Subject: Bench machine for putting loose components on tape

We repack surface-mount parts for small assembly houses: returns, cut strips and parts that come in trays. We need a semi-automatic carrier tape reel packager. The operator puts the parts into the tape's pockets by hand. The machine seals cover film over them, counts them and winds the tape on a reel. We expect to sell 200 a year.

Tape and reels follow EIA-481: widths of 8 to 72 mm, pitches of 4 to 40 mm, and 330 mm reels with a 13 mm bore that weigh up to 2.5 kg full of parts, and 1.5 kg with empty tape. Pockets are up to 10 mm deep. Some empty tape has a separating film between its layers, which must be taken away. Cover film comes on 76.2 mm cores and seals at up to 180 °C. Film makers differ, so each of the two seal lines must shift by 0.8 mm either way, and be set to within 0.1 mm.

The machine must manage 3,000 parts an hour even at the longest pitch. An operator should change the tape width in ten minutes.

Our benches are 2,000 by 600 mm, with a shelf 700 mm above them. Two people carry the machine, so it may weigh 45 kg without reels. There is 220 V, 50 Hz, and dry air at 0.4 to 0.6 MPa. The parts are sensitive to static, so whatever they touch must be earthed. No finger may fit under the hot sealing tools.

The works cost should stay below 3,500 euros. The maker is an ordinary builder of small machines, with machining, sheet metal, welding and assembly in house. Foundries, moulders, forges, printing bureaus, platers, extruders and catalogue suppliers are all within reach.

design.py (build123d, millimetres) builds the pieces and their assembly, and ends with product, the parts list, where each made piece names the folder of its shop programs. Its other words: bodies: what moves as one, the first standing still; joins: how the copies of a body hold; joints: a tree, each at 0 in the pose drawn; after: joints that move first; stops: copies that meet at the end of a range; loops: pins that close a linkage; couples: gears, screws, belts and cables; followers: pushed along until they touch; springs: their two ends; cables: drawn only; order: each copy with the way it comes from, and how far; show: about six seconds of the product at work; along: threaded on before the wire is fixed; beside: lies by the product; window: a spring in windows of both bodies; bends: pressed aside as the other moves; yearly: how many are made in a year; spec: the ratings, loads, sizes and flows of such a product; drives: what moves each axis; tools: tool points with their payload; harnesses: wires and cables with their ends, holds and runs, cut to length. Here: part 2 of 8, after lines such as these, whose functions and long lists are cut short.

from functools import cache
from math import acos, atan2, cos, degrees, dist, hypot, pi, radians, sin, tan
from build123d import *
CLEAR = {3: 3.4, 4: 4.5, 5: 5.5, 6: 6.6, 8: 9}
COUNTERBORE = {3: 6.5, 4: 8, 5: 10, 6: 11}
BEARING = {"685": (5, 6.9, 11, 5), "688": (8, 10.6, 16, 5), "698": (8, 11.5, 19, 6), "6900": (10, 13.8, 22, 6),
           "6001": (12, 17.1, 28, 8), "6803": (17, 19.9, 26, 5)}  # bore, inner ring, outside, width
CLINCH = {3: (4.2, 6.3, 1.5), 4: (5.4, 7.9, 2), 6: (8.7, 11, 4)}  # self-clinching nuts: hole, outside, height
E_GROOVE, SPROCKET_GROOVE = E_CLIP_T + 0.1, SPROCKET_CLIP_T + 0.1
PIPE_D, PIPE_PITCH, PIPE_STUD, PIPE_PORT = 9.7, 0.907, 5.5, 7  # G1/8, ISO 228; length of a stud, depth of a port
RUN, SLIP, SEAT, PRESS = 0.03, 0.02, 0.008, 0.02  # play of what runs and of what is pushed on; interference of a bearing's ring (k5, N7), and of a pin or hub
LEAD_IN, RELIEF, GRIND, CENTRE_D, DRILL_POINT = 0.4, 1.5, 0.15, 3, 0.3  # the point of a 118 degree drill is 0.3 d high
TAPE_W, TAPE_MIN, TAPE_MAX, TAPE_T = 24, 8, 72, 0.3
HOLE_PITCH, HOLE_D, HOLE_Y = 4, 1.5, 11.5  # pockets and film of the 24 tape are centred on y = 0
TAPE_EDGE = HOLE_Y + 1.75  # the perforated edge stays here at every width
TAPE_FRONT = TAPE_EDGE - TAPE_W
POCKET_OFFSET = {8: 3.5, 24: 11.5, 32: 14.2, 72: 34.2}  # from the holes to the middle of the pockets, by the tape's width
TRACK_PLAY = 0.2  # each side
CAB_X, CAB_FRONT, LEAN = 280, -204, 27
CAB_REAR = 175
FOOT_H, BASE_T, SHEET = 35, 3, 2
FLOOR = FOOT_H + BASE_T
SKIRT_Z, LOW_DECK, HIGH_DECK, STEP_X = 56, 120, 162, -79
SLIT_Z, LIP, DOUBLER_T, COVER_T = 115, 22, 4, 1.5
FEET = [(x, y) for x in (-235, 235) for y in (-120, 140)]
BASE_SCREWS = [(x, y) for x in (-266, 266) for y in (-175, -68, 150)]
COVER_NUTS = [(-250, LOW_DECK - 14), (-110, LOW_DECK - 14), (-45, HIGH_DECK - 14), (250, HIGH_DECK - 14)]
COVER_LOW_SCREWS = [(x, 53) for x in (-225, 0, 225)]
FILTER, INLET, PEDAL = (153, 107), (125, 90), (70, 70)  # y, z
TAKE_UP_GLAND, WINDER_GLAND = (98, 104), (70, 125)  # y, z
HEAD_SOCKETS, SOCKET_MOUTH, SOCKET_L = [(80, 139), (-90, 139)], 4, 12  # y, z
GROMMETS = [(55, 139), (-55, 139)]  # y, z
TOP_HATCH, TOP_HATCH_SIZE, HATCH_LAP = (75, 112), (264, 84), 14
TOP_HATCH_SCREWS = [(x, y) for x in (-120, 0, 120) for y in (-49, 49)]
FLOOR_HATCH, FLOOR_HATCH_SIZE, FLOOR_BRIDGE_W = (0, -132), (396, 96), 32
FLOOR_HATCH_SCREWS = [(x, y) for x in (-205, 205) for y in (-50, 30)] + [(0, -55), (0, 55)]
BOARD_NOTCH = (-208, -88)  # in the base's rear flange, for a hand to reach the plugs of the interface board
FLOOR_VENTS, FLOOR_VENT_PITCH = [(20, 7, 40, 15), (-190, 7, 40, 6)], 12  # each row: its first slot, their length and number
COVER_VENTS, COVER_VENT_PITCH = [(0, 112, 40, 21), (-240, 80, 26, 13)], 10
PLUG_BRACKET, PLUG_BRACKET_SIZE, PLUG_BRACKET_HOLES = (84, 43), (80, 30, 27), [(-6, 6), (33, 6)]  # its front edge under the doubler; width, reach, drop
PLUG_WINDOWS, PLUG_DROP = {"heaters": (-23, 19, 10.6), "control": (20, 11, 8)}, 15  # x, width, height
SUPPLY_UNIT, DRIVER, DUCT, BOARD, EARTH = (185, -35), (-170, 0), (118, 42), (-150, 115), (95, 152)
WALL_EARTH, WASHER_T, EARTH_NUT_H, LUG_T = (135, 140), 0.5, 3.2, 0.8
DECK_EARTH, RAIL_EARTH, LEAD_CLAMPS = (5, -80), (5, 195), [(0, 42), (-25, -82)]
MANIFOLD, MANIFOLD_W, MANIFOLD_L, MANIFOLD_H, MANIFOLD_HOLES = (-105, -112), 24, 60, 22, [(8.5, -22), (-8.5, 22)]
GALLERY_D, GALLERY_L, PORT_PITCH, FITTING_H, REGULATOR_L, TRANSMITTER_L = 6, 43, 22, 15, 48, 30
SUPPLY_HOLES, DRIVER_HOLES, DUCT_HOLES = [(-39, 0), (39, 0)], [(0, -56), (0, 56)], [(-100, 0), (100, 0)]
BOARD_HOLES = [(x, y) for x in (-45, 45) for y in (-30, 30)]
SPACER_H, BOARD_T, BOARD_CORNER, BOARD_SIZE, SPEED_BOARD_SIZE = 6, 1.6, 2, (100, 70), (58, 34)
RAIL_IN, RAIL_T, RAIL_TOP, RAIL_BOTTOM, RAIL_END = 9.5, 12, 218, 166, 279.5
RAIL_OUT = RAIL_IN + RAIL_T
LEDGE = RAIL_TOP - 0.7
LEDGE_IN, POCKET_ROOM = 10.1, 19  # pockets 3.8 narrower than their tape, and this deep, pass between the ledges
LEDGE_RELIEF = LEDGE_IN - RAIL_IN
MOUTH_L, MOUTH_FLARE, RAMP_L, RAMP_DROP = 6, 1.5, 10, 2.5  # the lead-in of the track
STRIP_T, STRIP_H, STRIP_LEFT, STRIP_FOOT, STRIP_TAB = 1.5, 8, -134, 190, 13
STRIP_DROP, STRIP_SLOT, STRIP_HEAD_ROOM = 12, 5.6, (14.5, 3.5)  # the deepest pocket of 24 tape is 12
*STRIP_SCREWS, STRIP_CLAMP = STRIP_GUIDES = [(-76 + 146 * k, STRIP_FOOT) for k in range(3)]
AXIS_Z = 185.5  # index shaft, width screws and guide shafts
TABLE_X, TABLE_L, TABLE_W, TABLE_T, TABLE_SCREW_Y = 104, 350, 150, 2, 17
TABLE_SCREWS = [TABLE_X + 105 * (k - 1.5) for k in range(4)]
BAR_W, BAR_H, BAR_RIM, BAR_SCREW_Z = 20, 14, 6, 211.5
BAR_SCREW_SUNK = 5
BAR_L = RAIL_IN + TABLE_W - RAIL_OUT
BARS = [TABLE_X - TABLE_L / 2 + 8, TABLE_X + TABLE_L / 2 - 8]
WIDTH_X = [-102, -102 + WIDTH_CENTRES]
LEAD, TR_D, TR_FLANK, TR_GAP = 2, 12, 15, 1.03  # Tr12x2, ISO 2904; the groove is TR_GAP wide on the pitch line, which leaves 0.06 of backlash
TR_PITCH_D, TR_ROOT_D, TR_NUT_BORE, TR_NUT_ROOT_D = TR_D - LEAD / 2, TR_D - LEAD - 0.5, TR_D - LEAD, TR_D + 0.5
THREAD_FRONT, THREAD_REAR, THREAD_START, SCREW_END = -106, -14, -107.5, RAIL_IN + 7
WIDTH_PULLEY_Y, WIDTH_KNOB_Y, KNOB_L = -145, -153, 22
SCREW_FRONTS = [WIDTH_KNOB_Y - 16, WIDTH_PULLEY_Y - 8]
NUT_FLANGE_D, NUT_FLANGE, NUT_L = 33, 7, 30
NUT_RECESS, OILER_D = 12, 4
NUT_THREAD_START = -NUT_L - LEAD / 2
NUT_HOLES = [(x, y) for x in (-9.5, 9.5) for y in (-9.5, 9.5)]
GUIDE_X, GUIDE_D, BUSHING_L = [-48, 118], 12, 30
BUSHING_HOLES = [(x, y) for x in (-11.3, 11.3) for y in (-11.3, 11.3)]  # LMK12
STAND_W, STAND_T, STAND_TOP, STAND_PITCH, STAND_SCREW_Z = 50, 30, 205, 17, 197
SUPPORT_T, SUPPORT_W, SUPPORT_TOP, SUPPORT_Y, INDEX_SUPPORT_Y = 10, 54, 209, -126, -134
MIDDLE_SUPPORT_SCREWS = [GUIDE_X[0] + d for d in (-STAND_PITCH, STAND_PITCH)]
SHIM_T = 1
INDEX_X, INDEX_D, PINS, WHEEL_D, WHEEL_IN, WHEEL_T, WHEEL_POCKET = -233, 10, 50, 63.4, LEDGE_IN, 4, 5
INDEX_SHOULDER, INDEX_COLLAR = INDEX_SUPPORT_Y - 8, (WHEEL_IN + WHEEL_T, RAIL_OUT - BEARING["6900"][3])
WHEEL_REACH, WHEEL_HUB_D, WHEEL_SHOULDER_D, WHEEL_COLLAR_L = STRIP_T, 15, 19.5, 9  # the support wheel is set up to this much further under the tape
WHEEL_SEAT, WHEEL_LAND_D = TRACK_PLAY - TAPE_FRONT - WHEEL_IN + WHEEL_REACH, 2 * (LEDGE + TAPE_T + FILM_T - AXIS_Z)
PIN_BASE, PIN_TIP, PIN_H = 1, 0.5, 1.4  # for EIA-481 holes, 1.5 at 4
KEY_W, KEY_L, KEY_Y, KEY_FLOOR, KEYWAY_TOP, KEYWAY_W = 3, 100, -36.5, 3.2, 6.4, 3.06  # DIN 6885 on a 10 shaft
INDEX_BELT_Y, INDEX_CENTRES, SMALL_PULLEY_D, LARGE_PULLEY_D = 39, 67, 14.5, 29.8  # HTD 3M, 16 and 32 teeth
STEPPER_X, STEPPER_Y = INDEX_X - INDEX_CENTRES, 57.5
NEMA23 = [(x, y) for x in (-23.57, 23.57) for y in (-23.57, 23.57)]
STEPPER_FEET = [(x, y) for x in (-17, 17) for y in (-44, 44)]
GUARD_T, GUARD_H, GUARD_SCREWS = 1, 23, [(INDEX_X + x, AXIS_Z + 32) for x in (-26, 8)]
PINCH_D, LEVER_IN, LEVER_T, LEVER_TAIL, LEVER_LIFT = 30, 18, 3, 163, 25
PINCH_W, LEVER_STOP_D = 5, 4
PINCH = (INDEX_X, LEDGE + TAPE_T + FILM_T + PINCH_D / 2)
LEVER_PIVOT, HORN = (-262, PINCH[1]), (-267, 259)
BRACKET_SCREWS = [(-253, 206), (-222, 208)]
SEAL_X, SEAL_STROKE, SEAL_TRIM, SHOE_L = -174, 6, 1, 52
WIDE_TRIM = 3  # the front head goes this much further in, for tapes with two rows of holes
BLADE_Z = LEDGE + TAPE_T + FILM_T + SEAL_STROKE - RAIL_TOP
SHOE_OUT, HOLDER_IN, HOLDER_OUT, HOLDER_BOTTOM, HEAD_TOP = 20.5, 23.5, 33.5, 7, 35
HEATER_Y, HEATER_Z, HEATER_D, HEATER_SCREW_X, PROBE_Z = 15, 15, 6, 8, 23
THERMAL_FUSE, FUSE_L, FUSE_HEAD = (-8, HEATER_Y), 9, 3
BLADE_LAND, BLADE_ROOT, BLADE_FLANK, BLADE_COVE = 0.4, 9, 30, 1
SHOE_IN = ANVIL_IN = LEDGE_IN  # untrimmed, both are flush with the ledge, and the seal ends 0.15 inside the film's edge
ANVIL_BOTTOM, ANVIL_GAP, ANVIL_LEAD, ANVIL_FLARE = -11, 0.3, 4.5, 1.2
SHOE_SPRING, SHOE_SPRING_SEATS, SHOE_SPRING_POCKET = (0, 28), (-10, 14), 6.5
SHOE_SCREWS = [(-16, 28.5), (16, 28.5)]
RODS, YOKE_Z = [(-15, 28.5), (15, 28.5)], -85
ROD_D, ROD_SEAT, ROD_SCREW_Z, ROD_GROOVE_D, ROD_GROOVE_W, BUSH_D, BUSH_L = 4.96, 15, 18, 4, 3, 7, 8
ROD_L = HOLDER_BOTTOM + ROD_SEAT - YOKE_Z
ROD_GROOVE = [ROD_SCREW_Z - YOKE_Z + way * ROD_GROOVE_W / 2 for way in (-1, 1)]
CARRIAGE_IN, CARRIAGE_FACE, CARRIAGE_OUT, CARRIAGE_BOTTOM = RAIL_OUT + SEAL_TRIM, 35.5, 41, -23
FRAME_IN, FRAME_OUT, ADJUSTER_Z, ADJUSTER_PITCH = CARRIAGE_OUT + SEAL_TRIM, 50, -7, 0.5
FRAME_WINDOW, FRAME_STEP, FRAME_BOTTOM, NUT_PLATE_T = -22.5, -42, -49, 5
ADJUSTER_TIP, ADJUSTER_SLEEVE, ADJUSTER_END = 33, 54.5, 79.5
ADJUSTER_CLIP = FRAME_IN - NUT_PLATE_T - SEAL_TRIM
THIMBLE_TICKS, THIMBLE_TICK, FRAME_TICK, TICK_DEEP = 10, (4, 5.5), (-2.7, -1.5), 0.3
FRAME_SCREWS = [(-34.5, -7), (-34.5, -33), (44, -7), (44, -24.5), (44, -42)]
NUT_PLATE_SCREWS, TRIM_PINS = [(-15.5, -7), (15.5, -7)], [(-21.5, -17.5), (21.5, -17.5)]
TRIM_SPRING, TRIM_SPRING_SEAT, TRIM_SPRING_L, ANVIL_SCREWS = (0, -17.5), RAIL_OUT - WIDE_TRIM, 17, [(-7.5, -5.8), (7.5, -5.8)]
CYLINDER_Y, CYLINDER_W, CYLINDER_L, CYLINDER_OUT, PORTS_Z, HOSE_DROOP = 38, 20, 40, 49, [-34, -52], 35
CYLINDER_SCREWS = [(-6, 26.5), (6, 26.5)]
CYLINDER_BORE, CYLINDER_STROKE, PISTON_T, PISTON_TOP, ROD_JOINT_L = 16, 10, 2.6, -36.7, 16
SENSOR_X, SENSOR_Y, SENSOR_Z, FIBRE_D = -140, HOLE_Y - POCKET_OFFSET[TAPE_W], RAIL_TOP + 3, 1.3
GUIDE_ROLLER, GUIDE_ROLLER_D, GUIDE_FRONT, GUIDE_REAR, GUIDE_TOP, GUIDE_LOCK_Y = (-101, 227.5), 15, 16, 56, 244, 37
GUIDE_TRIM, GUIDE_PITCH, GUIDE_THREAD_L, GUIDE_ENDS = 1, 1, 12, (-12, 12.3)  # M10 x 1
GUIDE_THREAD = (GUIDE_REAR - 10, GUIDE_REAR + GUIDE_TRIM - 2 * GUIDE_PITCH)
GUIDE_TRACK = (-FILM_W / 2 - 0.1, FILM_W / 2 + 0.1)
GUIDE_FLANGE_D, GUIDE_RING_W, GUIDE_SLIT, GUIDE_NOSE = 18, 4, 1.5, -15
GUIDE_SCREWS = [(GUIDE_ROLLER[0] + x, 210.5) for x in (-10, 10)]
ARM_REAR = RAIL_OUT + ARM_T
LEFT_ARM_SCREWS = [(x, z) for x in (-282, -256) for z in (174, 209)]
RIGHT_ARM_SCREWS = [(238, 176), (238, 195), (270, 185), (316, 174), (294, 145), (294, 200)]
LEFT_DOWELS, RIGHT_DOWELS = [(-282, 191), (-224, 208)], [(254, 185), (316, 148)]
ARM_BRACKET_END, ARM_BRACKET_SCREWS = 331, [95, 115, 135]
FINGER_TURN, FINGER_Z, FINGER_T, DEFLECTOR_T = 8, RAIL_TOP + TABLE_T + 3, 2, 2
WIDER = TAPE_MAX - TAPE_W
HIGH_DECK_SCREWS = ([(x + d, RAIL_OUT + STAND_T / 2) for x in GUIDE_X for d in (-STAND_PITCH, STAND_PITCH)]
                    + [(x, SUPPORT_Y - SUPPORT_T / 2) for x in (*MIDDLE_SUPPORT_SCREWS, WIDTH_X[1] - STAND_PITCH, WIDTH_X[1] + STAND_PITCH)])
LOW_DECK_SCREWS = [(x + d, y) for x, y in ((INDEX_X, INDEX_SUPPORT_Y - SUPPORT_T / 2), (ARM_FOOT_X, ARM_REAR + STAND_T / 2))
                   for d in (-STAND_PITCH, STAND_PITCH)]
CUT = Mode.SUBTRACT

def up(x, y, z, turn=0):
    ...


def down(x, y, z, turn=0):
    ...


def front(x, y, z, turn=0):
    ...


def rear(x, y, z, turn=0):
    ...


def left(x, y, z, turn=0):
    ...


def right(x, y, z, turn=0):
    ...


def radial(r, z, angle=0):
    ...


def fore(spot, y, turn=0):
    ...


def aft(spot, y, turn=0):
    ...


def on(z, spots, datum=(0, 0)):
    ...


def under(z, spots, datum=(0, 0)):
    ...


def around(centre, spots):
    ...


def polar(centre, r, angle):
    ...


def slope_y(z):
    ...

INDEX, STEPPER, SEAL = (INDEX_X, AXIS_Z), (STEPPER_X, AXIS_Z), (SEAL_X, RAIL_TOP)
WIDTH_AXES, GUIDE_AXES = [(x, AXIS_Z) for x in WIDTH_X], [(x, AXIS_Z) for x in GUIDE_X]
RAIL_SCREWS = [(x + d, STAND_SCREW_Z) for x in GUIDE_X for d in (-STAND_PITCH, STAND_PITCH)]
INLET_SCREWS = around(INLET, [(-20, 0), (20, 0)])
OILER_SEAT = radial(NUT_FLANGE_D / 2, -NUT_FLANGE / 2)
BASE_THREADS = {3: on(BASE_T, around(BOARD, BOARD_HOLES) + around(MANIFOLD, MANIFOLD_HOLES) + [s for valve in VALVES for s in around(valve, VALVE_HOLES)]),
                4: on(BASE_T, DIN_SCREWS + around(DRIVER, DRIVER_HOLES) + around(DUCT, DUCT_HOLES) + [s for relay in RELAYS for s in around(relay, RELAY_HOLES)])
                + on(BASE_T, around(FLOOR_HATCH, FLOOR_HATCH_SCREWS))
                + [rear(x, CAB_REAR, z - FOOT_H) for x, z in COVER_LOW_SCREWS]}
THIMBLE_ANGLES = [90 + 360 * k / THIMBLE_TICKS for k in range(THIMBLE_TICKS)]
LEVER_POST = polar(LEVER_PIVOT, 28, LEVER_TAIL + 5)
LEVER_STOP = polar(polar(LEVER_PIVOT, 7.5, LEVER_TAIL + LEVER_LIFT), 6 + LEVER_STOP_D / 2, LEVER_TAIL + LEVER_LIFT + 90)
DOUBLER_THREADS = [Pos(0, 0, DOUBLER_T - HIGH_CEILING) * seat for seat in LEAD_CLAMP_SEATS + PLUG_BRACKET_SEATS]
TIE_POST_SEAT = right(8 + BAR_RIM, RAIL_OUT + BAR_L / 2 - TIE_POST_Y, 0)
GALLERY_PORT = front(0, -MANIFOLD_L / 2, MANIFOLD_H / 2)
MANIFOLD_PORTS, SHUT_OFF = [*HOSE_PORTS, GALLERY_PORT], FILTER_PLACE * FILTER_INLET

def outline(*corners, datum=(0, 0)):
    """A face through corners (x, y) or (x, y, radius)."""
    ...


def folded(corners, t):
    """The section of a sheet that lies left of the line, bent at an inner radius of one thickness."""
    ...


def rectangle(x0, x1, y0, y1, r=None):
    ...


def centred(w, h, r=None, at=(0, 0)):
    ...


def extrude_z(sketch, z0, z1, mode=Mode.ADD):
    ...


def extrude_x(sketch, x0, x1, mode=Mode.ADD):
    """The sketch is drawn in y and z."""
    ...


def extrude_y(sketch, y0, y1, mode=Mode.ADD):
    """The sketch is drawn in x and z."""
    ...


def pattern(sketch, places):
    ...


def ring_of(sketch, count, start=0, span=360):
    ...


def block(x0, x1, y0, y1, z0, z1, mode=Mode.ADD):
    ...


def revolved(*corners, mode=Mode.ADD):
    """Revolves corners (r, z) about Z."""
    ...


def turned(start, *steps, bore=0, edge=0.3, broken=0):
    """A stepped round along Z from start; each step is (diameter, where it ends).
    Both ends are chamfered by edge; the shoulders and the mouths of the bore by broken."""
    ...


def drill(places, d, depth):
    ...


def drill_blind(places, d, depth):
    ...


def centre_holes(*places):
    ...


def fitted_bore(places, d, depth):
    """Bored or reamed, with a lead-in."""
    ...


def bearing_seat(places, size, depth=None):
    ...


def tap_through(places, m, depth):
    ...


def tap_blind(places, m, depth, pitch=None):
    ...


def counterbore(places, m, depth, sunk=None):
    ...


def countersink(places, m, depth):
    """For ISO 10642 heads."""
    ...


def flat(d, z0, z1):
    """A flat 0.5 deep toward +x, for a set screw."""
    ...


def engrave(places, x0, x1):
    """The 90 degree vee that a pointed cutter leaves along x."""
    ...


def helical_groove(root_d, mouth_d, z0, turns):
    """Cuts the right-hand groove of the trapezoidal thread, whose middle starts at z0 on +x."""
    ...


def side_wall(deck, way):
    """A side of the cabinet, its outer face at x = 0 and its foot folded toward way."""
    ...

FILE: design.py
def make_right_side():
    with BuildPart() as side:
        side_wall(HIGH_DECK, -1)
        extrude_x(centred(28, 48, at=INLET), -SHEET, 0, CUT)
        drill([right(0, *spot) for spot in INLET_SCREWS], CLINCH[3][0], SHEET)
        drill([right(0, *PEDAL)], 16.2, SHEET)
        drill([right(0, *WINDER_GLAND)], 12.5, SHEET)
        drill([right(0, *WALL_EARTH)], 4, SHEET)
        drill([right(0, RAIL_IN + RAIL_T / 2, z) for z in ARM_BRACKET_SCREWS], 6, SHEET)
    return side.part


def make_step_wall():
    foot = (slope_y(SLIT_Z), SLIT_Z)
    heel = polar(foot, SHEET, -LEAN)
    with BuildPart() as wall:
        extrude_x(outline(foot, heel, (CAB_REAR, heel[1]), (CAB_REAR, HIGH_DECK, 2 * SHEET), (slope_y(HIGH_DECK), HIGH_DECK, 2 * SHEET)), 0, SHEET)
        drill([left(0, *spot) for spot in GROMMETS], 22, SHEET)
        drill([left(0, *spot) for spot in HEAD_SOCKETS], 16.2, SHEET)
    return wall.part


def make_high_doubler():
    with BuildPart() as plate:
        extrude_z(rectangle(-75, 205, -141, 55, 5), 0, DOUBLER_T)
        extrude_z(rectangle(-10, 85, -105, 10, 10), 0, DOUBLER_T, CUT)
        drill(on(DOUBLER_T, HIGH_DECK_SCREWS), 6, DOUBLER_T)
        tap_through(DOUBLER_THREADS, 3, DOUBLER_T)
    return plate.part


def make_low_doubler():
    with BuildPart() as plate:
        extrude_z(rectangle(-272, -200, -155, 65, 5), 0, DOUBLER_T)
        drill(on(DOUBLER_T, LOW_DECK_SCREWS), 6, DOUBLER_T)
    return plate.part


def make_plug_bracket():
    """Holds the hood's halves of the mains and control plugs at the front edge of the top hatch."""
    width, reach, drop = PLUG_BRACKET_SIZE
    with BuildPart() as bracket:
        extrude_x(folded([(reach, -drop), (reach, 0), (0, 0)], COVER_T), -width / 2, width / 2)
        for x, w, h in PLUG_WINDOWS.values():
            extrude_y(centred(w, h, at=(x, -PLUG_DROP)), reach - COVER_T, reach, CUT)  # Molex Mini-Fit Jr. and Micro-Fit 3.0, panel mount
        drill(on(0, PLUG_BRACKET_HOLES), CLEAR[3], COVER_T)
    return bracket.part


def vents(rows, width, pitch, t):
    """Air comes in through the floor hatch, passes the power supply and the stepper driver, and leaves through the rear cover."""
    for x, y, length, count in rows:
        extrude_z(pattern(centred(width, length, width / 2), [Pos(x + pitch * k, y) for k in range(count)]), 0, t, CUT)


def make_base():
    with BuildPart() as base:
        extrude_x(folded([(CAB_FRONT, 0), (CAB_REAR, 0), (CAB_REAR, 26)], BASE_T), -CAB_X + 26, CAB_X - 26)
        block(*BOARD_NOTCH, CAB_REAR - 9, CAB_REAR, 0, 26, CUT)
        extrude_z(rectangle(-CAB_X, CAB_X, CAB_FRONT, CAB_REAR - 9, 3), 0, BASE_T)
        (x, y), (w, h) = FLOOR_HATCH, FLOOR_HATCH_SIZE
        for x0, x1 in ((x - w / 2, MANIFOLD[0] - FLOOR_BRIDGE_W / 2), (MANIFOLD[0] + FLOOR_BRIDGE_W / 2, x + w / 2)):
            extrude_z(rectangle(x0, x1, y - h / 2, y + h / 2, 8), 0, BASE_T, CUT)
        drill(on(BASE_T, BASE_SCREWS), 5, BASE_T)
        drill(on(BASE_T, around(SUPPLY_UNIT, SUPPLY_HOLES)), CLEAR[3], BASE_T)
        drill(on(BASE_T, [EARTH]), 4, BASE_T)
        drill(on(BASE_T, FEET), CLINCH[6][0], BASE_T)
        for m, places in BASE_THREADS.items():
            tap_through(places, m, BASE_T)
    return base.part


def hatch(size, screws):
    extrude_z(centred(size[0] + 2 * HATCH_LAP, size[1] + 2 * HATCH_LAP, 6), 0, COVER_T)
    drill(on(COVER_T, screws), 5, COVER_T)


def make_top_hatch():
    """Under the rear loading plate. A screwdriver stands upright on each clamp of the rail, and a hand reaches the plugs between hood and base, inlet, earth studs and rear valve."""
    with BuildPart() as cover:
        hatch(TOP_HATCH_SIZE, TOP_HATCH_SCREWS)
    return cover.part


def make_floor_hatch():
    """Opens on the backs of the instruments, and on the hoses of regulators, manifold and front valve."""
    with BuildPart() as cover:
        hatch(FLOOR_HATCH_SIZE, FLOOR_HATCH_SCREWS)
        vents(FLOOR_VENTS, 4, FLOOR_VENT_PITCH, COVER_T)
        drill(on(COVER_T, around(MANIFOLD, MANIFOLD_HOLES), FLOOR_HATCH), 5, COVER_T)  # room for the tips of the manifold's screws
    return cover.part


def make_rear_cover():
    with BuildPart() as cover:
        extrude_z(outline((-CAB_X, FLOOR, 3), (CAB_X, FLOOR, 3), (CAB_X, HIGH_DECK - 4, 3), (STEP_X, HIGH_DECK - 4, 3),
                          (STEP_X, LOW_DECK - 4, 3), (-CAB_X, LOW_DECK - 4, 3)), 0, COVER_T)
        drill(on(COVER_T, COVER_NUTS + COVER_LOW_SCREWS), 5, COVER_T)
        vents(COVER_VENTS, 3, COVER_VENT_PITCH, COVER_T)
    return cover.part


def make_manifold():
    """Its gallery is drilled from the front port, which is plugged, and the other ports break into it."""
    with BuildPart() as manifold:
        extrude_z(centred(MANIFOLD_W, MANIFOLD_L, 2), 0, MANIFOLD_H)
        drill_blind([GALLERY_PORT], GALLERY_D, GALLERY_L)
        for port in MANIFOLD_PORTS:
            tap_blind([port], PIPE_D, PIPE_PORT, PIPE_PITCH)  # G1/8, ISO 228
        drill(on(MANIFOLD_H, MANIFOLD_HOLES), CLEAR[3], MANIFOLD_H)
    return manifold.part


def make_interface_board():
    with BuildPart() as board:
        extrude_z(centred(*BOARD_SIZE, BOARD_CORNER), 0, BOARD_T)
        drill(on(BOARD_T, BOARD_HOLES), 3.2, BOARD_T)
    return board.part


# ======== Track. Upright plates are drawn as seen from the front, with z = 0 on their rear face
TRACK = (0, AXIS_Z)


def track_ledge(end, inner, wall, floor):
    """Cuts the ledge, with a ramp and a flared wall where the tape comes in, and the room for pockets down to floor. inner and wall are the heights of those faces."""
    way, top, ledge = (1 if wall > inner else -1), RAIL_TOP - AXIS_Z, LEDGE - AXIS_Z
    extrude_z(outline((-300, top), (-300, ledge), (end - MOUTH_L - RAMP_L, ledge), (end - MOUTH_L, ledge - RAMP_DROP), (end - MOUTH_L, -110), (end, -110), (end, top)),
              *sorted((inner, wall)), CUT)
    extrude_y(outline((end - MOUTH_FLARE, wall), (end, wall), (end, wall + way * MOUTH_FLARE)), -110, top, CUT)
    block(-300, end, floor - AXIS_Z, top, *sorted((inner, inner + way * LEDGE_RELIEF)), CUT)


def rail_features(inner, outer):
    """What both rails have. inner and outer are the heights of the two faces."""
    span = lambda depth: sorted((inner, inner + (depth if outer > inner else -depth)))
    top = RAIL_TOP - AXIS_Z
    extrude_z(centred(76, 76, 38, (INDEX_X, 0)), *span(WHEEL_POCKET), CUT)
    block(-300, INDEX_X, -40, 40, *span(WHEEL_POCKET), CUT)
    block(INDEX_X, INDEX_X + 23, 0, top, *span(WHEEL_POCKET), CUT)  # blunts the ledge's end
    extrude_z(centred(SHOE_L + 1 + 2 * ANVIL_GAP, 2 * (ANVIL_GAP - ANVIL_BOTTOM), 2.5, (SEAL_X, top)), 0, RAIL_T, CUT)  # the anvil slides through here
    tap_through(on(RAIL_T, around(SEAL, FRAME_SCREWS), TRACK), 4, RAIL_T)
    drill(on(RAIL_T, around(SEAL, TRIM_PINS), TRACK), 5 + SLIP, RAIL_T)
    tap_blind([rear(x, top, abs(inner - TABLE_SCREW_Y + RAIL_IN)) for x in TABLE_SCREWS], 4, 8)


def strip_slots(width, low, high):
    """Through each guide of the ledge strips, at 45 degrees, from low to high above it."""
    with BuildSketch() as slot:
        SlotCenterPoint(((low + high) / 2, (low + high) / 2), (high, high), width)
    return pattern(slot.sketch, on(0, STRIP_GUIDES, TRACK))


def make_rear_rail():
    with BuildPart() as rail:
        block(-290, RAIL_END, RAIL_BOTTOM - AXIS_Z, RAIL_TOP - AXIS_Z, 0, RAIL_T)
        track_ledge(ARM_BRACKET_END, RAIL_T, RAIL_OUT - TAPE_EDGE - TRACK_PLAY, LEDGE - POCKET_ROOM)  # tape track, EIA-481
        rail_features(RAIL_T, 0)
        drill(under(0, around(SEAL, [TRIM_SPRING]), TRACK), SHOE_SPRING_POCKET, WIDE_TRIM)
        bearing_seat(under(0, [INDEX], TRACK), "6900")
        drill(under(0, [INDEX], TRACK), 18, RAIL_T)
        bearing_seat(on(RAIL_T, WIDTH_AXES, TRACK), "698")
        drill(on(RAIL_T, WIDTH_AXES, TRACK), 15, RAIL_T)
        fitted_bore(on(RAIL_T, GUIDE_AXES, TRACK), GUIDE_D, RAIL_T)
        drill(on(RAIL_T, LEFT_DOWELS + RIGHT_DOWELS[:1], TRACK), 4 - PRESS, RAIL_T)
        tap_through(on(RAIL_T, RAIL_SCREWS + LEFT_ARM_SCREWS + RIGHT_ARM_SCREWS[:3], TRACK), 5, RAIL_T)
        tap_through(on(RAIL_T, GUIDE_SCREWS, TRACK), 4, RAIL_T)
        drill(on(RAIL_T, STRIP_GUIDES, TRACK), *STRIP_HEAD_ROOM)  # for the heads on the front rail, at the narrowest tape
        counterbore(on(RAIL_T, [(x, BAR_SCREW_Z) for x in BARS], TRACK), 4, RAIL_T, BAR_SCREW_SUNK)
    return rail.part


def make_front_rail():
    with BuildPart() as rail:
        extrude_z(outline((-268, RAIL_TOP), (-249, RAIL_BOTTOM), (RAIL_END, RAIL_BOTTOM), (RAIL_END, RAIL_TOP), datum=TRACK), 0, RAIL_T)
        track_ledge(RAIL_END, 0, TRACK_PLAY - TAPE_FRONT - RAIL_IN, STRIP_FOOT)  # tape track, EIA-481
        rail_features(0, RAIL_T)
        extrude_z(strip_slots(STRIP_TAB + 2, -STRIP_DROP, STRIP_DROP), 0, LEDGE_RELIEF, CUT)  # for the tabs of the ledge strips
        drill(under(LEDGE_RELIEF, [STRIP_CLAMP], TRACK), 5.1, RAIL_T)
        drill(under(LEDGE_RELIEF, [STRIP_CLAMP], TRACK), 8, 1.5)
        block(SEAL_X - SHOE_L / 2 - 1, SEAL_X + SHOE_L / 2 + 1, -40, 40, RAIL_T - WIDE_TRIM, RAIL_T, CUT)  # room for the carriage at wide tapes
        bearing_seat(on(RAIL_T, [INDEX], TRACK), "6803")
        drill(on(RAIL_T, [INDEX], TRACK), 23, RAIL_T)
        drill(on(RAIL_T, WIDTH_AXES, TRACK), TR_D + 1, RAIL_T)
        drill(on(RAIL_T, GUIDE_AXES, TRACK), 17, RAIL_T)
        tap_through(on(RAIL_T, BRACKET_SCREWS + [s for axis in WIDTH_AXES for s in around(axis, NUT_HOLES)], TRACK), 3, RAIL_T)
        tap_through(on(RAIL_T, [RAIL_EARTH, *STRIP_SCREWS] + [s for axis in GUIDE_AXES for s in around(axis, BUSHING_HOLES)], TRACK), 4, RAIL_T)
        tap_blind([rear(SENSOR_X, RAIL_TOP - AXIS_Z, TABLE_SCREW_Y - RAIL_IN)], 3, 7)
    return rail.part


def make_ledge_strip():
    """Two lie side by side on the front rail; each sinks level along its slots, and one knurled nut clamps both.
    A strip that the pockets clear stays up and widens the ledge. One that they don't is set down by their depth, and carries their floors."""
    end, bottom, half = RAIL_END - MOUTH_L, LEDGE - STRIP_H, STRIP_SLOT / 2
    with BuildPart() as strip:
        extrude_z(outline((STRIP_LEFT, LEDGE, 1), (STRIP_LEFT, bottom, 1), (end, bottom, 1), (end, LEDGE - RAMP_DROP, 1), (end - RAMP_L, LEDGE, 10), datum=TRACK), 0, STRIP_T)
        extrude_z(strip_slots(STRIP_TAB, 0, bottom - STRIP_FOOT + 1), 0, STRIP_T)
        extrude_z(strip_slots(STRIP_SLOT, 0, STRIP_DROP), 0, STRIP_T, CUT)
        extrude_z(up(STRIP_CLAMP[0], STRIP_FOOT - AXIS_Z, 0, 45) * rectangle(-half, hypot(STRIP_DROP, STRIP_DROP) + half, -half, half, 0.5),
                  0, STRIP_T, CUT)  # square ends for the bolt's neck
        drill(on(STRIP_T, [(end - RAMP_L, bottom + 3.5)], TRACK), 3, STRIP_T)  # for the hook that draws it up
    return strip.part


def make_anvil(stock=0):
    """Screwed to the seal carriage, it stays under the blade at every trim, and the seal's force closes within the head. Its flared ends lead the pockets in."""
    half, top, depth = SHOE_L / 2 + 0.5, LEDGE - RAIL_TOP + stock, CARRIAGE_IN - ANVIL_IN
    with BuildPart() as anvil:
        extrude_z(outline((-half, depth), (-half, ANVIL_FLARE), (ANVIL_LEAD - half, 0), (half - ANVIL_LEAD, 0), (half, ANVIL_FLARE), (half, depth)), ANVIL_BOTTOM, top)
        chamfer(anvil.edges().filter_by(Axis.Y).group_by(Axis.Z)[-1], 0.5 + stock)
        chamfer(anvil.edges().filter_by(Axis.Y).group_by(Axis.Z)[0], 2)
        countersink([fore(spot, 0) for spot in ANVIL_SCREWS], 3, depth)
    return anvil.part


def make_rail_stand():
    with BuildPart() as stand:
        block(-STAND_W / 2, STAND_W / 2, HIGH_DECK - AXIS_Z, STAND_TOP - AXIS_Z, 0, STAND_T)
        fitted_bore(on(STAND_T, [(0, 0)]), GUIDE_D, STAND_T)
        screws = under(0, [(x, STAND_SCREW_Z) for x in (-STAND_PITCH, STAND_PITCH)], TRACK)
        drill(screws, CLEAR[5], STAND_T)
        drill(screws, COUNTERBORE[6], 5.5 + WASHER_T)  # with room for a toothed washer
        tap_blind([front(x, HIGH_DECK - AXIS_Z, STAND_T / 2) for x in (-STAND_PITCH, STAND_PITCH)], 5, 12)
        tap_through([rear(0, STAND_TOP - AXIS_Z, STAND_T / 2)], 5, STAND_TOP - AXIS_Z)
    return stand.part


def support(x0, x1, deck, feet, bearing, corner):
    """An upright that holds a bearing, pressed in from behind, and is screwed to a deck from below."""
    top, bottom = SUPPORT_TOP - AXIS_Z, deck + SHIM_T - AXIS_Z
    extrude_z(outline((x0, bottom), (x1, bottom), (x1, top - corner), (x1 - corner, top), (x0 + corner, top), (x0, top - corner)), 0, SUPPORT_T)
    bearing_seat(under(0, [(0, 0)]), bearing)
    drill(under(0, [(0, 0)]), BEARING[bearing][2] - 4, SUPPORT_T)
    tap_blind([front(x, bottom, SUPPORT_T / 2) for x in feet], 5, 12)


def make_deck_shim():
    """Takes up the error of the welded decks. A support is pushed on its shafts, the gap under it is gauged, and a pack of 0.3 to 1.7 is made up to that within 0.05."""
    with BuildPart() as shim:
        extrude_z(centred(STAND_W, SUPPORT_T, 1), 0, SHIM_T)
        drill(on(SHIM_T, [(x, 0) for x in (-STAND_PITCH, STAND_PITCH)]), CLEAR[5], SHIM_T)
    return shim.part


def make_index_support():
    with BuildPart() as plate:
        support(-SUPPORT_W / 2, SUPPORT_W / 2, LOW_DECK, (-STAND_PITCH, STAND_PITCH), "6900", 0.5)
    return plate.part


def make_middle_support():
    with BuildPart() as plate:
        support(-20, 82, HIGH_DECK, [x - WIDTH_X[0] for x in MIDDLE_SUPPORT_SCREWS], "698", 6)
        fitted_bore(under(0, [(GUIDE_X[0] - WIDTH_X[0], 0)]), GUIDE_D, 7)
    return plate.part


def make_right_support():
    with BuildPart() as plate:
        support(-SUPPORT_W / 2, SUPPORT_W / 2, HIGH_DECK, (-STAND_PITCH, STAND_PITCH), "698", 6)
    return plate.part


def screw_blank(end):
    """A width screw before it is threaded. The necks bear on the inner rings of its bearings."""
    neck = TR_ROOT_D - 0.1
    with BuildPart() as blank:
        turned(end, (8 - SEAT, SUPPORT_Y), (neck, THREAD_FRONT), (TR_D, THREAD_REAR), (neck, RAIL_IN), (8 + SEAT, SCREW_END), edge=0.5)
        chamfer([edge for edge in blank.edges().filter_by(GeomType.CIRCLE) if edge.radius > TR_PITCH_D / 2], 1.1)
        centre_holes(down(0, 0, end), up(0, 0, SCREW_END))
    return blank.part


@cache
def lead_screw():
    """What both width screws have behind the pulley."""
    blank = screw_blank(WIDTH_PULLEY_Y)
    with BuildPart() as screw:
        add(blank)
        helical_groove(TR_ROOT_D, TR_D + 0.4, THREAD_START, (THREAD_REAR - THREAD_FRONT) // LEAD + 2)
    return screw.part


def screw_end(end):
    add(lead_screw())
    turned(end, (8 - SEAT, WIDTH_PULLEY_Y + 4), edge=0.5)
    flat(8, end, WIDTH_PULLEY_Y + 5)
    centre_holes(down(0, 0, end))


def make_width_screw():
    with BuildPart() as screw:
        screw_end(SCREW_FRONTS[0])
    return screw.part


def make_second_width_screw():
    with BuildPart() as screw:
        screw_end(SCREW_FRONTS[1])
    return screw.part


def nut_blank():
    with BuildPart() as blank:
        turned(-NUT_L, (21, -NUT_FLANGE), (NUT_FLANGE_D, 0), bore=TR_NUT_BORE, edge=0.5, broken=LEAD_IN)
        fitted_bore(on(0, [(0, 0)]), TR_D + 1, NUT_RECESS)
    return blank.part


def make_width_nut():
    """Its flange lies on z = 0 and its body points to -z. An oiler feeds the recess behind the thread."""
    blank = nut_blank()
    with BuildPart() as nut:
        add(blank)
        helical_groove(TR_NUT_ROOT_D, TR_NUT_BORE - 0.4, NUT_THREAD_START, (NUT_L - NUT_RECESS) // LEAD + 1)
        drill(on(0, NUT_HOLES), CLEAR[3], NUT_FLANGE)
        drill([OILER_SEAT], OILER_D - PRESS, NUT_FLANGE_D / 2)
    return nut.part


def make_stop_ring():
    """Pressed on a guide shaft, it sets how deep that goes into the rear rail, and stops the front rail at the narrowest tape."""
    with BuildPart() as ring:
        turned(0, (21, 2 * RAIL_IN - (TAPE_W - TAPE_MIN)), (16, 13), bore=GUIDE_D - PRESS, broken=0.3)
    return ring.part


def make_loading_plate():
    """The rail's inner face lies on y = 0. The notches give room for tweezers and for the interleaf."""
    half, edge = TABLE_L / 2, LEDGE_RELIEF
    with BuildPart() as plate:
        extrude_z(outline((-half, edge), (-141, edge), (-137, 2.5), (-85, 2.5), (-85, edge), (121, edge), (125, 2.5), (half, 2.5),
                          (half, TABLE_W, 4), (-half, TABLE_W, 4)), 0, TABLE_T)
        drill(on(TABLE_T, [(x, TABLE_SCREW_Y) for x in TABLE_SCREWS], (TABLE_X, RAIL_IN)), CLEAR[4], TABLE_T)
    return plate.part


def make_edge_bar():
    """Carries and edges the rear loading plate; its screw runs along y."""
    top = RAIL_TOP - BAR_SCREW_Z
    with BuildPart() as bar:
        block(8 + BAR_RIM - BAR_W, 8 + BAR_RIM, -BAR_L / 2, BAR_L / 2, top + TABLE_T - BAR_H, top + TABLE_T)
        block(-BAR_W, 8.2, -BAR_L / 2, BAR_L / 2, top, top + TABLE_T, CUT)
        tap_blind([front(0, -BAR_L / 2, 0), rear(0, BAR_L / 2, 0)], 4, 14)
        tap_blind([TIE_POST_SEAT], 3, 5)  # the left one carries the post of the fibres
    return bar.part


def peel_finger(reach):
    extrude_z(rectangle(-7, 7, -26 - reach, 38, 1.5), 0, FINGER_T)
    extrude_z(rectangle(-2.25, 2.25, -2.25, 32, 2.25), 0, FINGER_T, CUT)


def make_peel_finger():
    with BuildPart() as finger:
        peel_finger(0)
    return finger.part


def make_wide_peel_finger():
    with BuildPart() as finger:
        peel_finger(WIDER)
    return finger.part


def sensor_bracket(*widths):
    """Its slot sets the fibre head over the middle of the pockets, for tapes between two widths."""
    near, far = [-(TABLE_SCREW_Y + HOLE_Y - POCKET_OFFSET[width] + width - TAPE_W) for width in widths]
    extrude_z(rectangle(-4.5, 4.5, far - 5, 4, 2), 0, SHEET)
    extrude_z(centred(CLEAR[3], near - far + CLEAR[3] + 1, CLEAR[3] / 2, (0, (near + far) / 2)), 0, SHEET, CUT)
    tap_through(on(SHEET, [(0, 0)]), 4, SHEET)


def make_sensor_bracket():
    with BuildPart() as bracket:
        sensor_bracket(TAPE_MIN, TAPE_W)
    return bracket.part


def make_wide_sensor_bracket():
    with BuildPart() as bracket:
        sensor_bracket(32, TAPE_MAX)
    return bracket.part


# ======== Index drive
def keyway(z0, z1):
    block(0, KEYWAY_TOP, -KEYWAY_W / 2, KEYWAY_W / 2, z0, z1, CUT)

def make_index_shaft(stock=0):
    """From the front: the knob's seat, the support wheel's way, the clip's groove, the sprocket's seat, the collar, the journal and the pulley's seat.
    The way, the sprocket's seat and the journal are turned with stock for grinding."""
    near, far, half = INDEX_SUPPORT_Y - 27, INDEX_BELT_Y + 13, (KEY_W - PRESS) / 2
    with BuildPart() as shaft:
        turned(near, (8 - SLIP, INDEX_SHOULDER), (INDEX_D - RUN + 2 * stock, WHEEL_IN - SPROCKET_GROOVE), (8, WHEEL_IN),
               (INDEX_D + PRESS + 2 * stock, INDEX_COLLAR[0]), (13, INDEX_COLLAR[1]), (INDEX_D + 2 * stock, RAIL_OUT), (INDEX_D - SLIP, far), edge=0.5, broken=0.2)
        extrude_x(rectangle(-half, half, KEY_Y - KEY_L / 2, KEY_Y + KEY_L / 2, half), KEY_FLOOR, 6, CUT)  # DIN 6885, P9
        flat(8, near, INDEX_SUPPORT_Y - 12)
        block(-6, -4.5, -6, 6, INDEX_BELT_Y + 4, far, CUT)
        centre_holes(down(0, 0, near), up(0, 0, far))
    return shaft.part


def make_sprocket_blank():
    """The pins are cut from a tapered rib."""
    r, z = WHEEL_D / 2, HOLE_Y - WHEEL_IN
    with BuildPart() as blank:
        turned(0, (WHEEL_D, WHEEL_T), bore=INDEX_D, edge=0.2, broken=LEAD_IN)
        revolved((r, z - PIN_BASE / 2), (r + PIN_H, z - PIN_TIP / 2), (r + PIN_H, z + PIN_TIP / 2), (r, z + PIN_BASE / 2))
    return blank.part


def gullet():
    """The gap between two pins, about +x."""
    side = [Vector(WHEEL_D / 2 + h, (PIN_BASE - PIN_TIP) / 2 * h / PIN_H - PIN_BASE / 2).rotate(Axis.Z, 180 / PINS) for h in (0, 3 * PIN_H)]
    (x0, y0), (x1, y1) = [(spot.X, spot.Y) for spot in side]
    with BuildSketch() as gap:
        with BuildLine():
            Polyline((x0, -y0), (x1, -y1), (x1, y1), (x0, y0))
            TangentArc((x0, y0), (x0, -y0), tangent=side[0] - side[1])
        make_face()
    return gap.sketch


def make_sprocket():
    """The front of the rim stays whole and carries the tape."""
    blank = make_sprocket_blank()
    with BuildPart() as sprocket:
        add(blank)
        extrude_z(ring_of(gullet(), PINS), HOLE_Y - WHEEL_IN - PIN_BASE / 2 - 0.3, WHEEL_T, CUT)
        keyway(0, WHEEL_T)
    return sprocket.part


def make_support_wheel():
    """Its seat carries the front edge of the tape. The plain roller runs on the raised land beside that, so that it shuts the edge in and doesn't press on flange or seal."""
    with BuildPart() as wheel:
        turned(0, (WHEEL_D, WHEEL_SEAT), (WHEEL_LAND_D, WHEEL_T), (WHEEL_SHOULDER_D, RAIL_OUT - BEARING["6803"][3] - WHEEL_IN),
               (WHEEL_HUB_D - SLIP, RAIL_OUT + WHEEL_COLLAR_L - WHEEL_IN + WHEEL_REACH), bore=INDEX_D + RUN, edge=0, broken=0.2)
        chamfer(wheel.edges().filter_by(GeomType.CIRCLE).group_by(Axis.Z)[-1].sort_by(SortBy.RADIUS)[-1], 0.2)
        keyway(0, 25)
    return wheel.part


def make_wheel_collar():
    """Its nose is bonded into the front rail's bearing. The support wheel is set in it, just clear of the pockets, and goes along the key with the rail."""
    bore, _, _, width = BEARING["6803"]
    with BuildPart() as collar:
        turned(-width, (bore - RUN, 0), (WHEEL_SHOULDER_D, 1), (26, WHEEL_COLLAR_L), bore=WHEEL_HUB_D, edge=0.2, broken=0.2)
        tap_through([radial(13, 5, 180)], 4, 8)
    return collar.part


def make_pulley_spacer():
    with BuildPart() as spacer:
        turned(0, (13, INDEX_BELT_Y - 6 - RAIL_OUT), bore=INDEX_D + 0.2, edge=0.2, broken=0.2)
    return spacer.part


def make_stepper_bracket():
    high = STEPPER_Y - ARM_REAR
    with BuildPart() as bracket:
        extrude_x(folded([(-51, 0), (-32, 0), (-32, high - 2), (32, high - 2), (32, 0), (51, 0)], 2), -29, 29)
        extrude_y(folded([(-32, 1), (-32, high - 2), (-29, high - 2)], 2), -29, 29)  # shuts the belt in at the motor's end
        drill(on(high, [(0, 0)]), 38.3, 2)  # NEMA 23
        drill(on(high, NEMA23), CLEAR[4], 2)
        extrude_z(pattern(centred(10, CLEAR[4], CLEAR[4] / 2), [Pos(*spot) for spot in STEPPER_FEET]), 0, 2, CUT)  # to tension the belt
    return bracket.part


def make_belt_guard():
    with BuildPart() as guard:
        extrude_x(folded([(-38, 0), (-21, 0), (-21, GUARD_H), (21, GUARD_H), (21, 1)], GUARD_T), -36, 17.5)
        drill(on(GUARD_T, [(x - INDEX_X, AXIS_Z - z) for x, z in GUARD_SCREWS]), CLEAR[3], GUARD_T)
    return guard.part


def make_pinch_lever():
    reach = PINCH[0] - LEVER_PIVOT[0]
    with BuildPart() as lever:
        extrude_z(Rot(0, 0, LEVER_TAIL) * rectangle(-6, 51, -6, 6, 6), 0, LEVER_T)
        extrude_z(outline((0, -6), (14, -2, 8), (reach - 4, -9, 9), (reach + 9, -9, 9), (reach + 9, 10, 9), (6, 10, 6), (0, 5)), 0, LEVER_T)
        drill(on(LEVER_T, [(0, 0)]), 6, LEVER_T)
        countersink(under(0, [(reach, 0)]), 3, LEVER_T)
        tap_through(on(LEVER_T, [LEVER_POST], LEVER_PIVOT), 3, LEVER_T)
    return lever.part


def make_lever_pivot():
    with BuildPart() as pivot:
        turned(0, (5.95, RAIL_OUT - LEVER_IN + 0.1), (10, 7), bore=4, edge=0.2, broken=0.2)
        extrude_z(pattern(centred(2, 10), [Pos(-5, 0), Pos(5, 0)]), 4.5, 7, CUT)  # for an 8 spanner
    return pivot.part


def make_lever_bracket():
    with BuildPart() as bracket:
        extrude_z(outline((-271, 263, 3.5), (-263, 263, 3.5), (-262, 246, 3), (-253, 242, 6), (-243, 219, 18), (-215, 217), (-215, 197),
                          (-233, 190), (-246, 183), (-257, 183, 1), (-273, 223, 10), datum=INDEX), 0, LEVER_T)
        drill(on(LEVER_T, [(0, 0)]), 30, LEVER_T)
        drill(on(LEVER_T, [LEVER_PIVOT], INDEX), CLEAR[4], LEVER_T)
        drill(on(LEVER_T, [LEVER_STOP], INDEX), LEVER_STOP_D - PRESS, LEVER_T)
        tap_through(on(LEVER_T, [HORN], INDEX), 3, LEVER_T)
        countersink(on(LEVER_T, BRACKET_SCREWS, INDEX), 3, LEVER_T)
    return bracket.part


# ======== Seal heads
def make_rear_seal_frame():
    depth = FRAME_OUT - RAIL_OUT
    with BuildPart() as frame:
        extrude_y(outline((-40, 0), (-40, FRAME_STEP), (-16.5, FRAME_STEP), (-16.5, FRAME_WINDOW), (16.5, FRAME_WINDOW), (16.5, FRAME_STEP),
                          (SHOE_L / 2 + 1, FRAME_STEP), (SHOE_L / 2 + 1, FRAME_BOTTOM), (51, FRAME_BOTTOM), (51, 0)), RAIL_OUT, FRAME_OUT)
        chamfer(frame.edges().group_by(Axis.Z)[-1].sort_by(Axis.Y)[-1], 0.8)
        block(-SHOE_L / 2 - 1, SHOE_L / 2 + 1, RAIL_OUT, FRAME_IN, FRAME_BOTTOM, 0, CUT)
        counterbore([aft(spot, FRAME_OUT) for spot in FRAME_SCREWS + NUT_PLATE_SCREWS], 4, depth)
        drill([aft(spot, FRAME_OUT) for spot in TRIM_PINS], 5 - PRESS, depth)
        drill([aft(spot, FRAME_OUT) for spot in TRIM_PINS], 8, 2)
        drill([rear(0, FRAME_OUT, ADJUSTER_Z)], CLEAR[6], depth)
        engrave([rear(0, FRAME_OUT, 0, -90)], *FRAME_TICK)
    return frame.part


def make_front_seal_frame():
    other_hand = mirror(make_rear_seal_frame(), Plane.XZ)
    with BuildPart() as frame:
        add(other_hand)
    return frame.part


def make_nut_plate():
    with BuildPart() as plate:
        extrude_y(rectangle(-22, 22, -13, 0, 1), -NUT_PLATE_T, 0)
        tap_through([aft(spot, 0) for spot in NUT_PLATE_SCREWS], 4, NUT_PLATE_T)
        tap_through([rear(0, 0, ADJUSTER_Z)], 6, NUT_PLATE_T)
    return plate.part


def make_seal_adjuster():
    """M6 x 0.5; each tick on its thimble is 0.05. The clip near its tip meets the nut plate at the end of the trim."""
    with BuildPart() as screw:
        turned(ADJUSTER_TIP, (5, ADJUSTER_CLIP - E_GROOVE), (4, ADJUSTER_CLIP), (6, ADJUSTER_SLEEVE - RELIEF), (5.2, ADJUSTER_SLEEVE), (11, ADJUSTER_END - 14),
               (13, ADJUSTER_END), edge=0.5, broken=0.35)
        engrave([up(0, 0, ADJUSTER_END, angle) for angle in THIMBLE_ANGLES], *THIMBLE_TICK)
    return screw.part


def make_seal_carriage():
    """Its legs straddle the cylinder and hold the lower bushes 40 from the upper ones, so that the overhung shoe doesn't cock the rods."""
    half, gap = SHOE_L / 2 + 0.5, CYLINDER_W / 2 + 0.2
    with BuildPart() as carriage:
        extrude_y(rectangle(-half, half, FRAME_BOTTOM, -1, 1), CARRIAGE_IN, CARRIAGE_OUT)
        block(-gap, gap, CARRIAGE_IN, CARRIAGE_OUT, FRAME_BOTTOM, CARRIAGE_BOTTOM, CUT)
        block(-half, half, CARRIAGE_FACE, CARRIAGE_OUT, -13.5, 0, CUT)
        extrude_y(rectangle(-5.5, 5.5, ADJUSTER_Z - 5.5, 8, 5.5), ADJUSTER_TIP, CARRIAGE_FACE, CUT)
        drill(on(-1, RODS), CLEAR[5], -1 - FRAME_BOTTOM)
        fitted_bore(on(-1, RODS) + under(FRAME_BOTTOM, RODS), BUSH_D, BUSH_L + 1)  # H7, for wrapped bushes of ISO 3547
        drill([fore(spot, CARRIAGE_IN) for spot in TRIM_PINS], 5 + RUN, 20)
        drill([fore(TRIM_SPRING, CARRIAGE_IN)], SHOE_SPRING_POCKET, TRIM_SPRING_SEAT + TRIM_SPRING_L - CARRIAGE_IN)
        drill(on(-1, [SHOE_SPRING]), SHOE_SPRING_POCKET, -1 - SHOE_SPRING_SEATS[0])
        tap_blind([fore(spot, CARRIAGE_IN) for spot in ANVIL_SCREWS], 3, 8.5)
        tap_blind(under(CARRIAGE_BOTTOM, CYLINDER_SCREWS), 3, 7)
    return carriage.part


def make_shoe_holder():
    """Of steel, so that its heat spreads the rods by no more than 0.03. They stand in it at their full diameter."""
    with BuildPart() as holder:
        block(-SHOE_L / 2, SHOE_L / 2, HOLDER_IN, HOLDER_OUT, HOLDER_BOTTOM, HEAD_TOP)
        chamfer(holder.edges().group_by(Axis.Z)[-1].sort_by(Axis.Y)[-1], 1)
        block(-SHOE_L / 2, SHOE_L / 2, HOLDER_OUT - 1, HOLDER_OUT, HOLDER_BOTTOM, 17, CUT)
        drill([aft(spot, HOLDER_OUT) for spot in SHOE_SCREWS], CLEAR[4], 10)
        drill([rear(0, HOLDER_OUT, PROBE_Z)], 7, 10)
        drill_blind(under(HOLDER_BOTTOM, RODS), 4.8, ROD_SEAT + 2)
        fitted_bore(under(HOLDER_BOTTOM, RODS), ROD_D + SLIP, ROD_SEAT + 0.3)
        tap_through([side(way * SHOE_L / 2, RODS[0][1], ROD_SCREW_Z) for side, way in ((left, -1), (right, 1))], 3, SHOE_L / 2 - RODS[1][0])
        drill(under(HOLDER_BOTTOM, [SHOE_SPRING]), SHOE_SPRING_POCKET, SHOE_SPRING_SEATS[1] - HOLDER_BOTTOM)
    return holder.part


def make_insulator():
    with BuildPart() as plate:
        extrude_z(rectangle(-SHOE_L / 2, SHOE_L / 2, 12, HEAD_TOP, 1), 0, HOLDER_IN - SHOE_OUT)
        drill(on(3, SHOE_SCREWS), CLEAR[4], 3)
        drill(on(3, [(0, PROBE_Z)]), 7, 3)
    return plate.part


def make_seal_shoe(stock=0):
    tip, root = [(SHOE_IN + BLADE_LAND + (z - BLADE_Z) * tan(radians(BLADE_FLANK)), z) for z in (BLADE_Z - stock, BLADE_ROOT)]
    with BuildPart() as shoe:
        extrude_x(outline((SHOE_IN, BLADE_Z - stock), tip, (*root, BLADE_COVE), (SHOE_OUT, BLADE_ROOT), (SHOE_OUT, HEAD_TOP), (SHOE_IN, HEAD_TOP)),
                  -SHOE_L / 2, SHOE_L / 2)
        drill([right(SHOE_L / 2, HEATER_Y, HEATER_Z)], HEATER_D, SHOE_L)  # cartridge 6 H7
        tap_through([aft(spot, SHOE_OUT) for spot in SHOE_SCREWS + [(0, PROBE_Z)]], 4, SHOE_OUT - SHOE_IN)
        tap_through(on(HEAD_TOP, [(HEATER_SCREW_X, HEATER_Y)]), 3, HEAD_TOP - HEATER_Z)
        drill_blind(on(HEAD_TOP, [(HEATER_SCREW_X, HEATER_Y)]), CLEAR[3], 10)
        tap_blind(on(HEAD_TOP, [THERMAL_FUSE]), 5, FUSE_L + 1.5)
    return shoe.part


def make_pull_rod():
    with BuildPart() as rod:
        turned(0, (ROD_D, ROD_GROOVE[0]), (ROD_GROOVE_D, ROD_GROOVE[1]), (ROD_D, ROD_L), edge=0.3)
        tap_blind(under(0, [(0, 0)]), 3, 7)
    return rod.part


def make_yoke():
    with BuildPart() as yoke:
        extrude_z(outline((-19.5, 23.5, 2), (19.5, 23.5, 2), (19.5, 34, 2), (13, 47, 3), (-13, 47, 3), (-19.5, 34, 2)), -4, 0)
        countersink(under(-4, RODS), 3, 4)
        countersink(under(-4, [(0, CYLINDER_Y)]), 4, 4)
    return yoke.part


def make_rod_joint():
    with BuildPart() as joint:
        turned(0, (15, ROD_JOINT_L), bore=4, edge=0.8, broken=0.2)
        tap_through([radial(7.5, 11, 90)], 3, 7.5)
    return joint.part


# ======== Cover film
def make_guide_block():
    top, depth = GUIDE_TOP - GUIDE_ROLLER[1], GUIDE_REAR - GUIDE_FRONT
    with BuildPart() as guide:
        extrude_z(outline((-16, -23.5), (16, -23.5), (16, top - 2), (14, top), (-14, top), (-16, top - 2)), 0, depth)
        block(-16, 16, -30, RAIL_TOP - GUIDE_ROLLER[1], GUIDE_REAR - RAIL_OUT, depth, CUT)
        drill(on(depth, [(0, 0)]), 8, depth)
        drill_blind(under(0, [(0, 0)]), 10 - GUIDE_PITCH, GUIDE_THREAD_L + 3 * GUIDE_PITCH)
        tap_through(under(0, [(0, 0)]), 10, GUIDE_THREAD_L)
        tap_through([rear(0, top, GUIDE_REAR - GUIDE_LOCK_Y)], 5, top)
        counterbore(under(0, GUIDE_SCREWS, GUIDE_ROLLER), 4, depth, 8)
    return guide.part


def make_guide_spindle():
    """Its knob stops the trim one way, and its clip the other."""
    clip, knob = GUIDE_FRONT - GUIDE_TRIM, GUIDE_REAR + GUIDE_TRIM
    with BuildPart() as spindle:
        turned(GUIDE_ENDS[0], (5 - SEAT, GUIDE_ENDS[1]), (6.8, clip - 2), (8 - RUN, clip - E_GROOVE), (6, clip), (8 - RUN, GUIDE_THREAD[0]),
               (10, GUIDE_THREAD[1]), (8.5, knob), (18, knob + 8), broken=0.3)
        tap_blind(under(GUIDE_ENDS[0], [(0, 0)]), 3, 7)
    return spindle.part


def guide_barrel(nose):
    turned(nose, (GUIDE_ROLLER_D, GUIDE_TRACK[1]), (GUIDE_FLANGE_D, GUIDE_ENDS[1]), bore=9, edge=0.2)


def make_guide_roller():
    """For films of 5.3 to 21.3."""
    with BuildPart() as roller:
        guide_barrel(GUIDE_NOSE)
        bearing_seat([up(0, 0, GUIDE_ENDS[1])], "685")
        bearing_seat([down(0, 0, GUIDE_NOSE)], "685", GUIDE_ENDS[0] + BEARING["685"][3] - GUIDE_NOSE)
    return roller.part


def make_wide_guide_roller():
    """For films of 25.5 to 65.5. It overhangs the same journal: both its bearings go in from behind, and the key reaches the end screw through its bore."""
    with BuildPart() as roller:
        guide_barrel(GUIDE_NOSE - WIDER)
        bearing_seat([up(0, 0, GUIDE_ENDS[1])], "685", GUIDE_ENDS[1] - GUIDE_ENDS[0])
    return roller.part
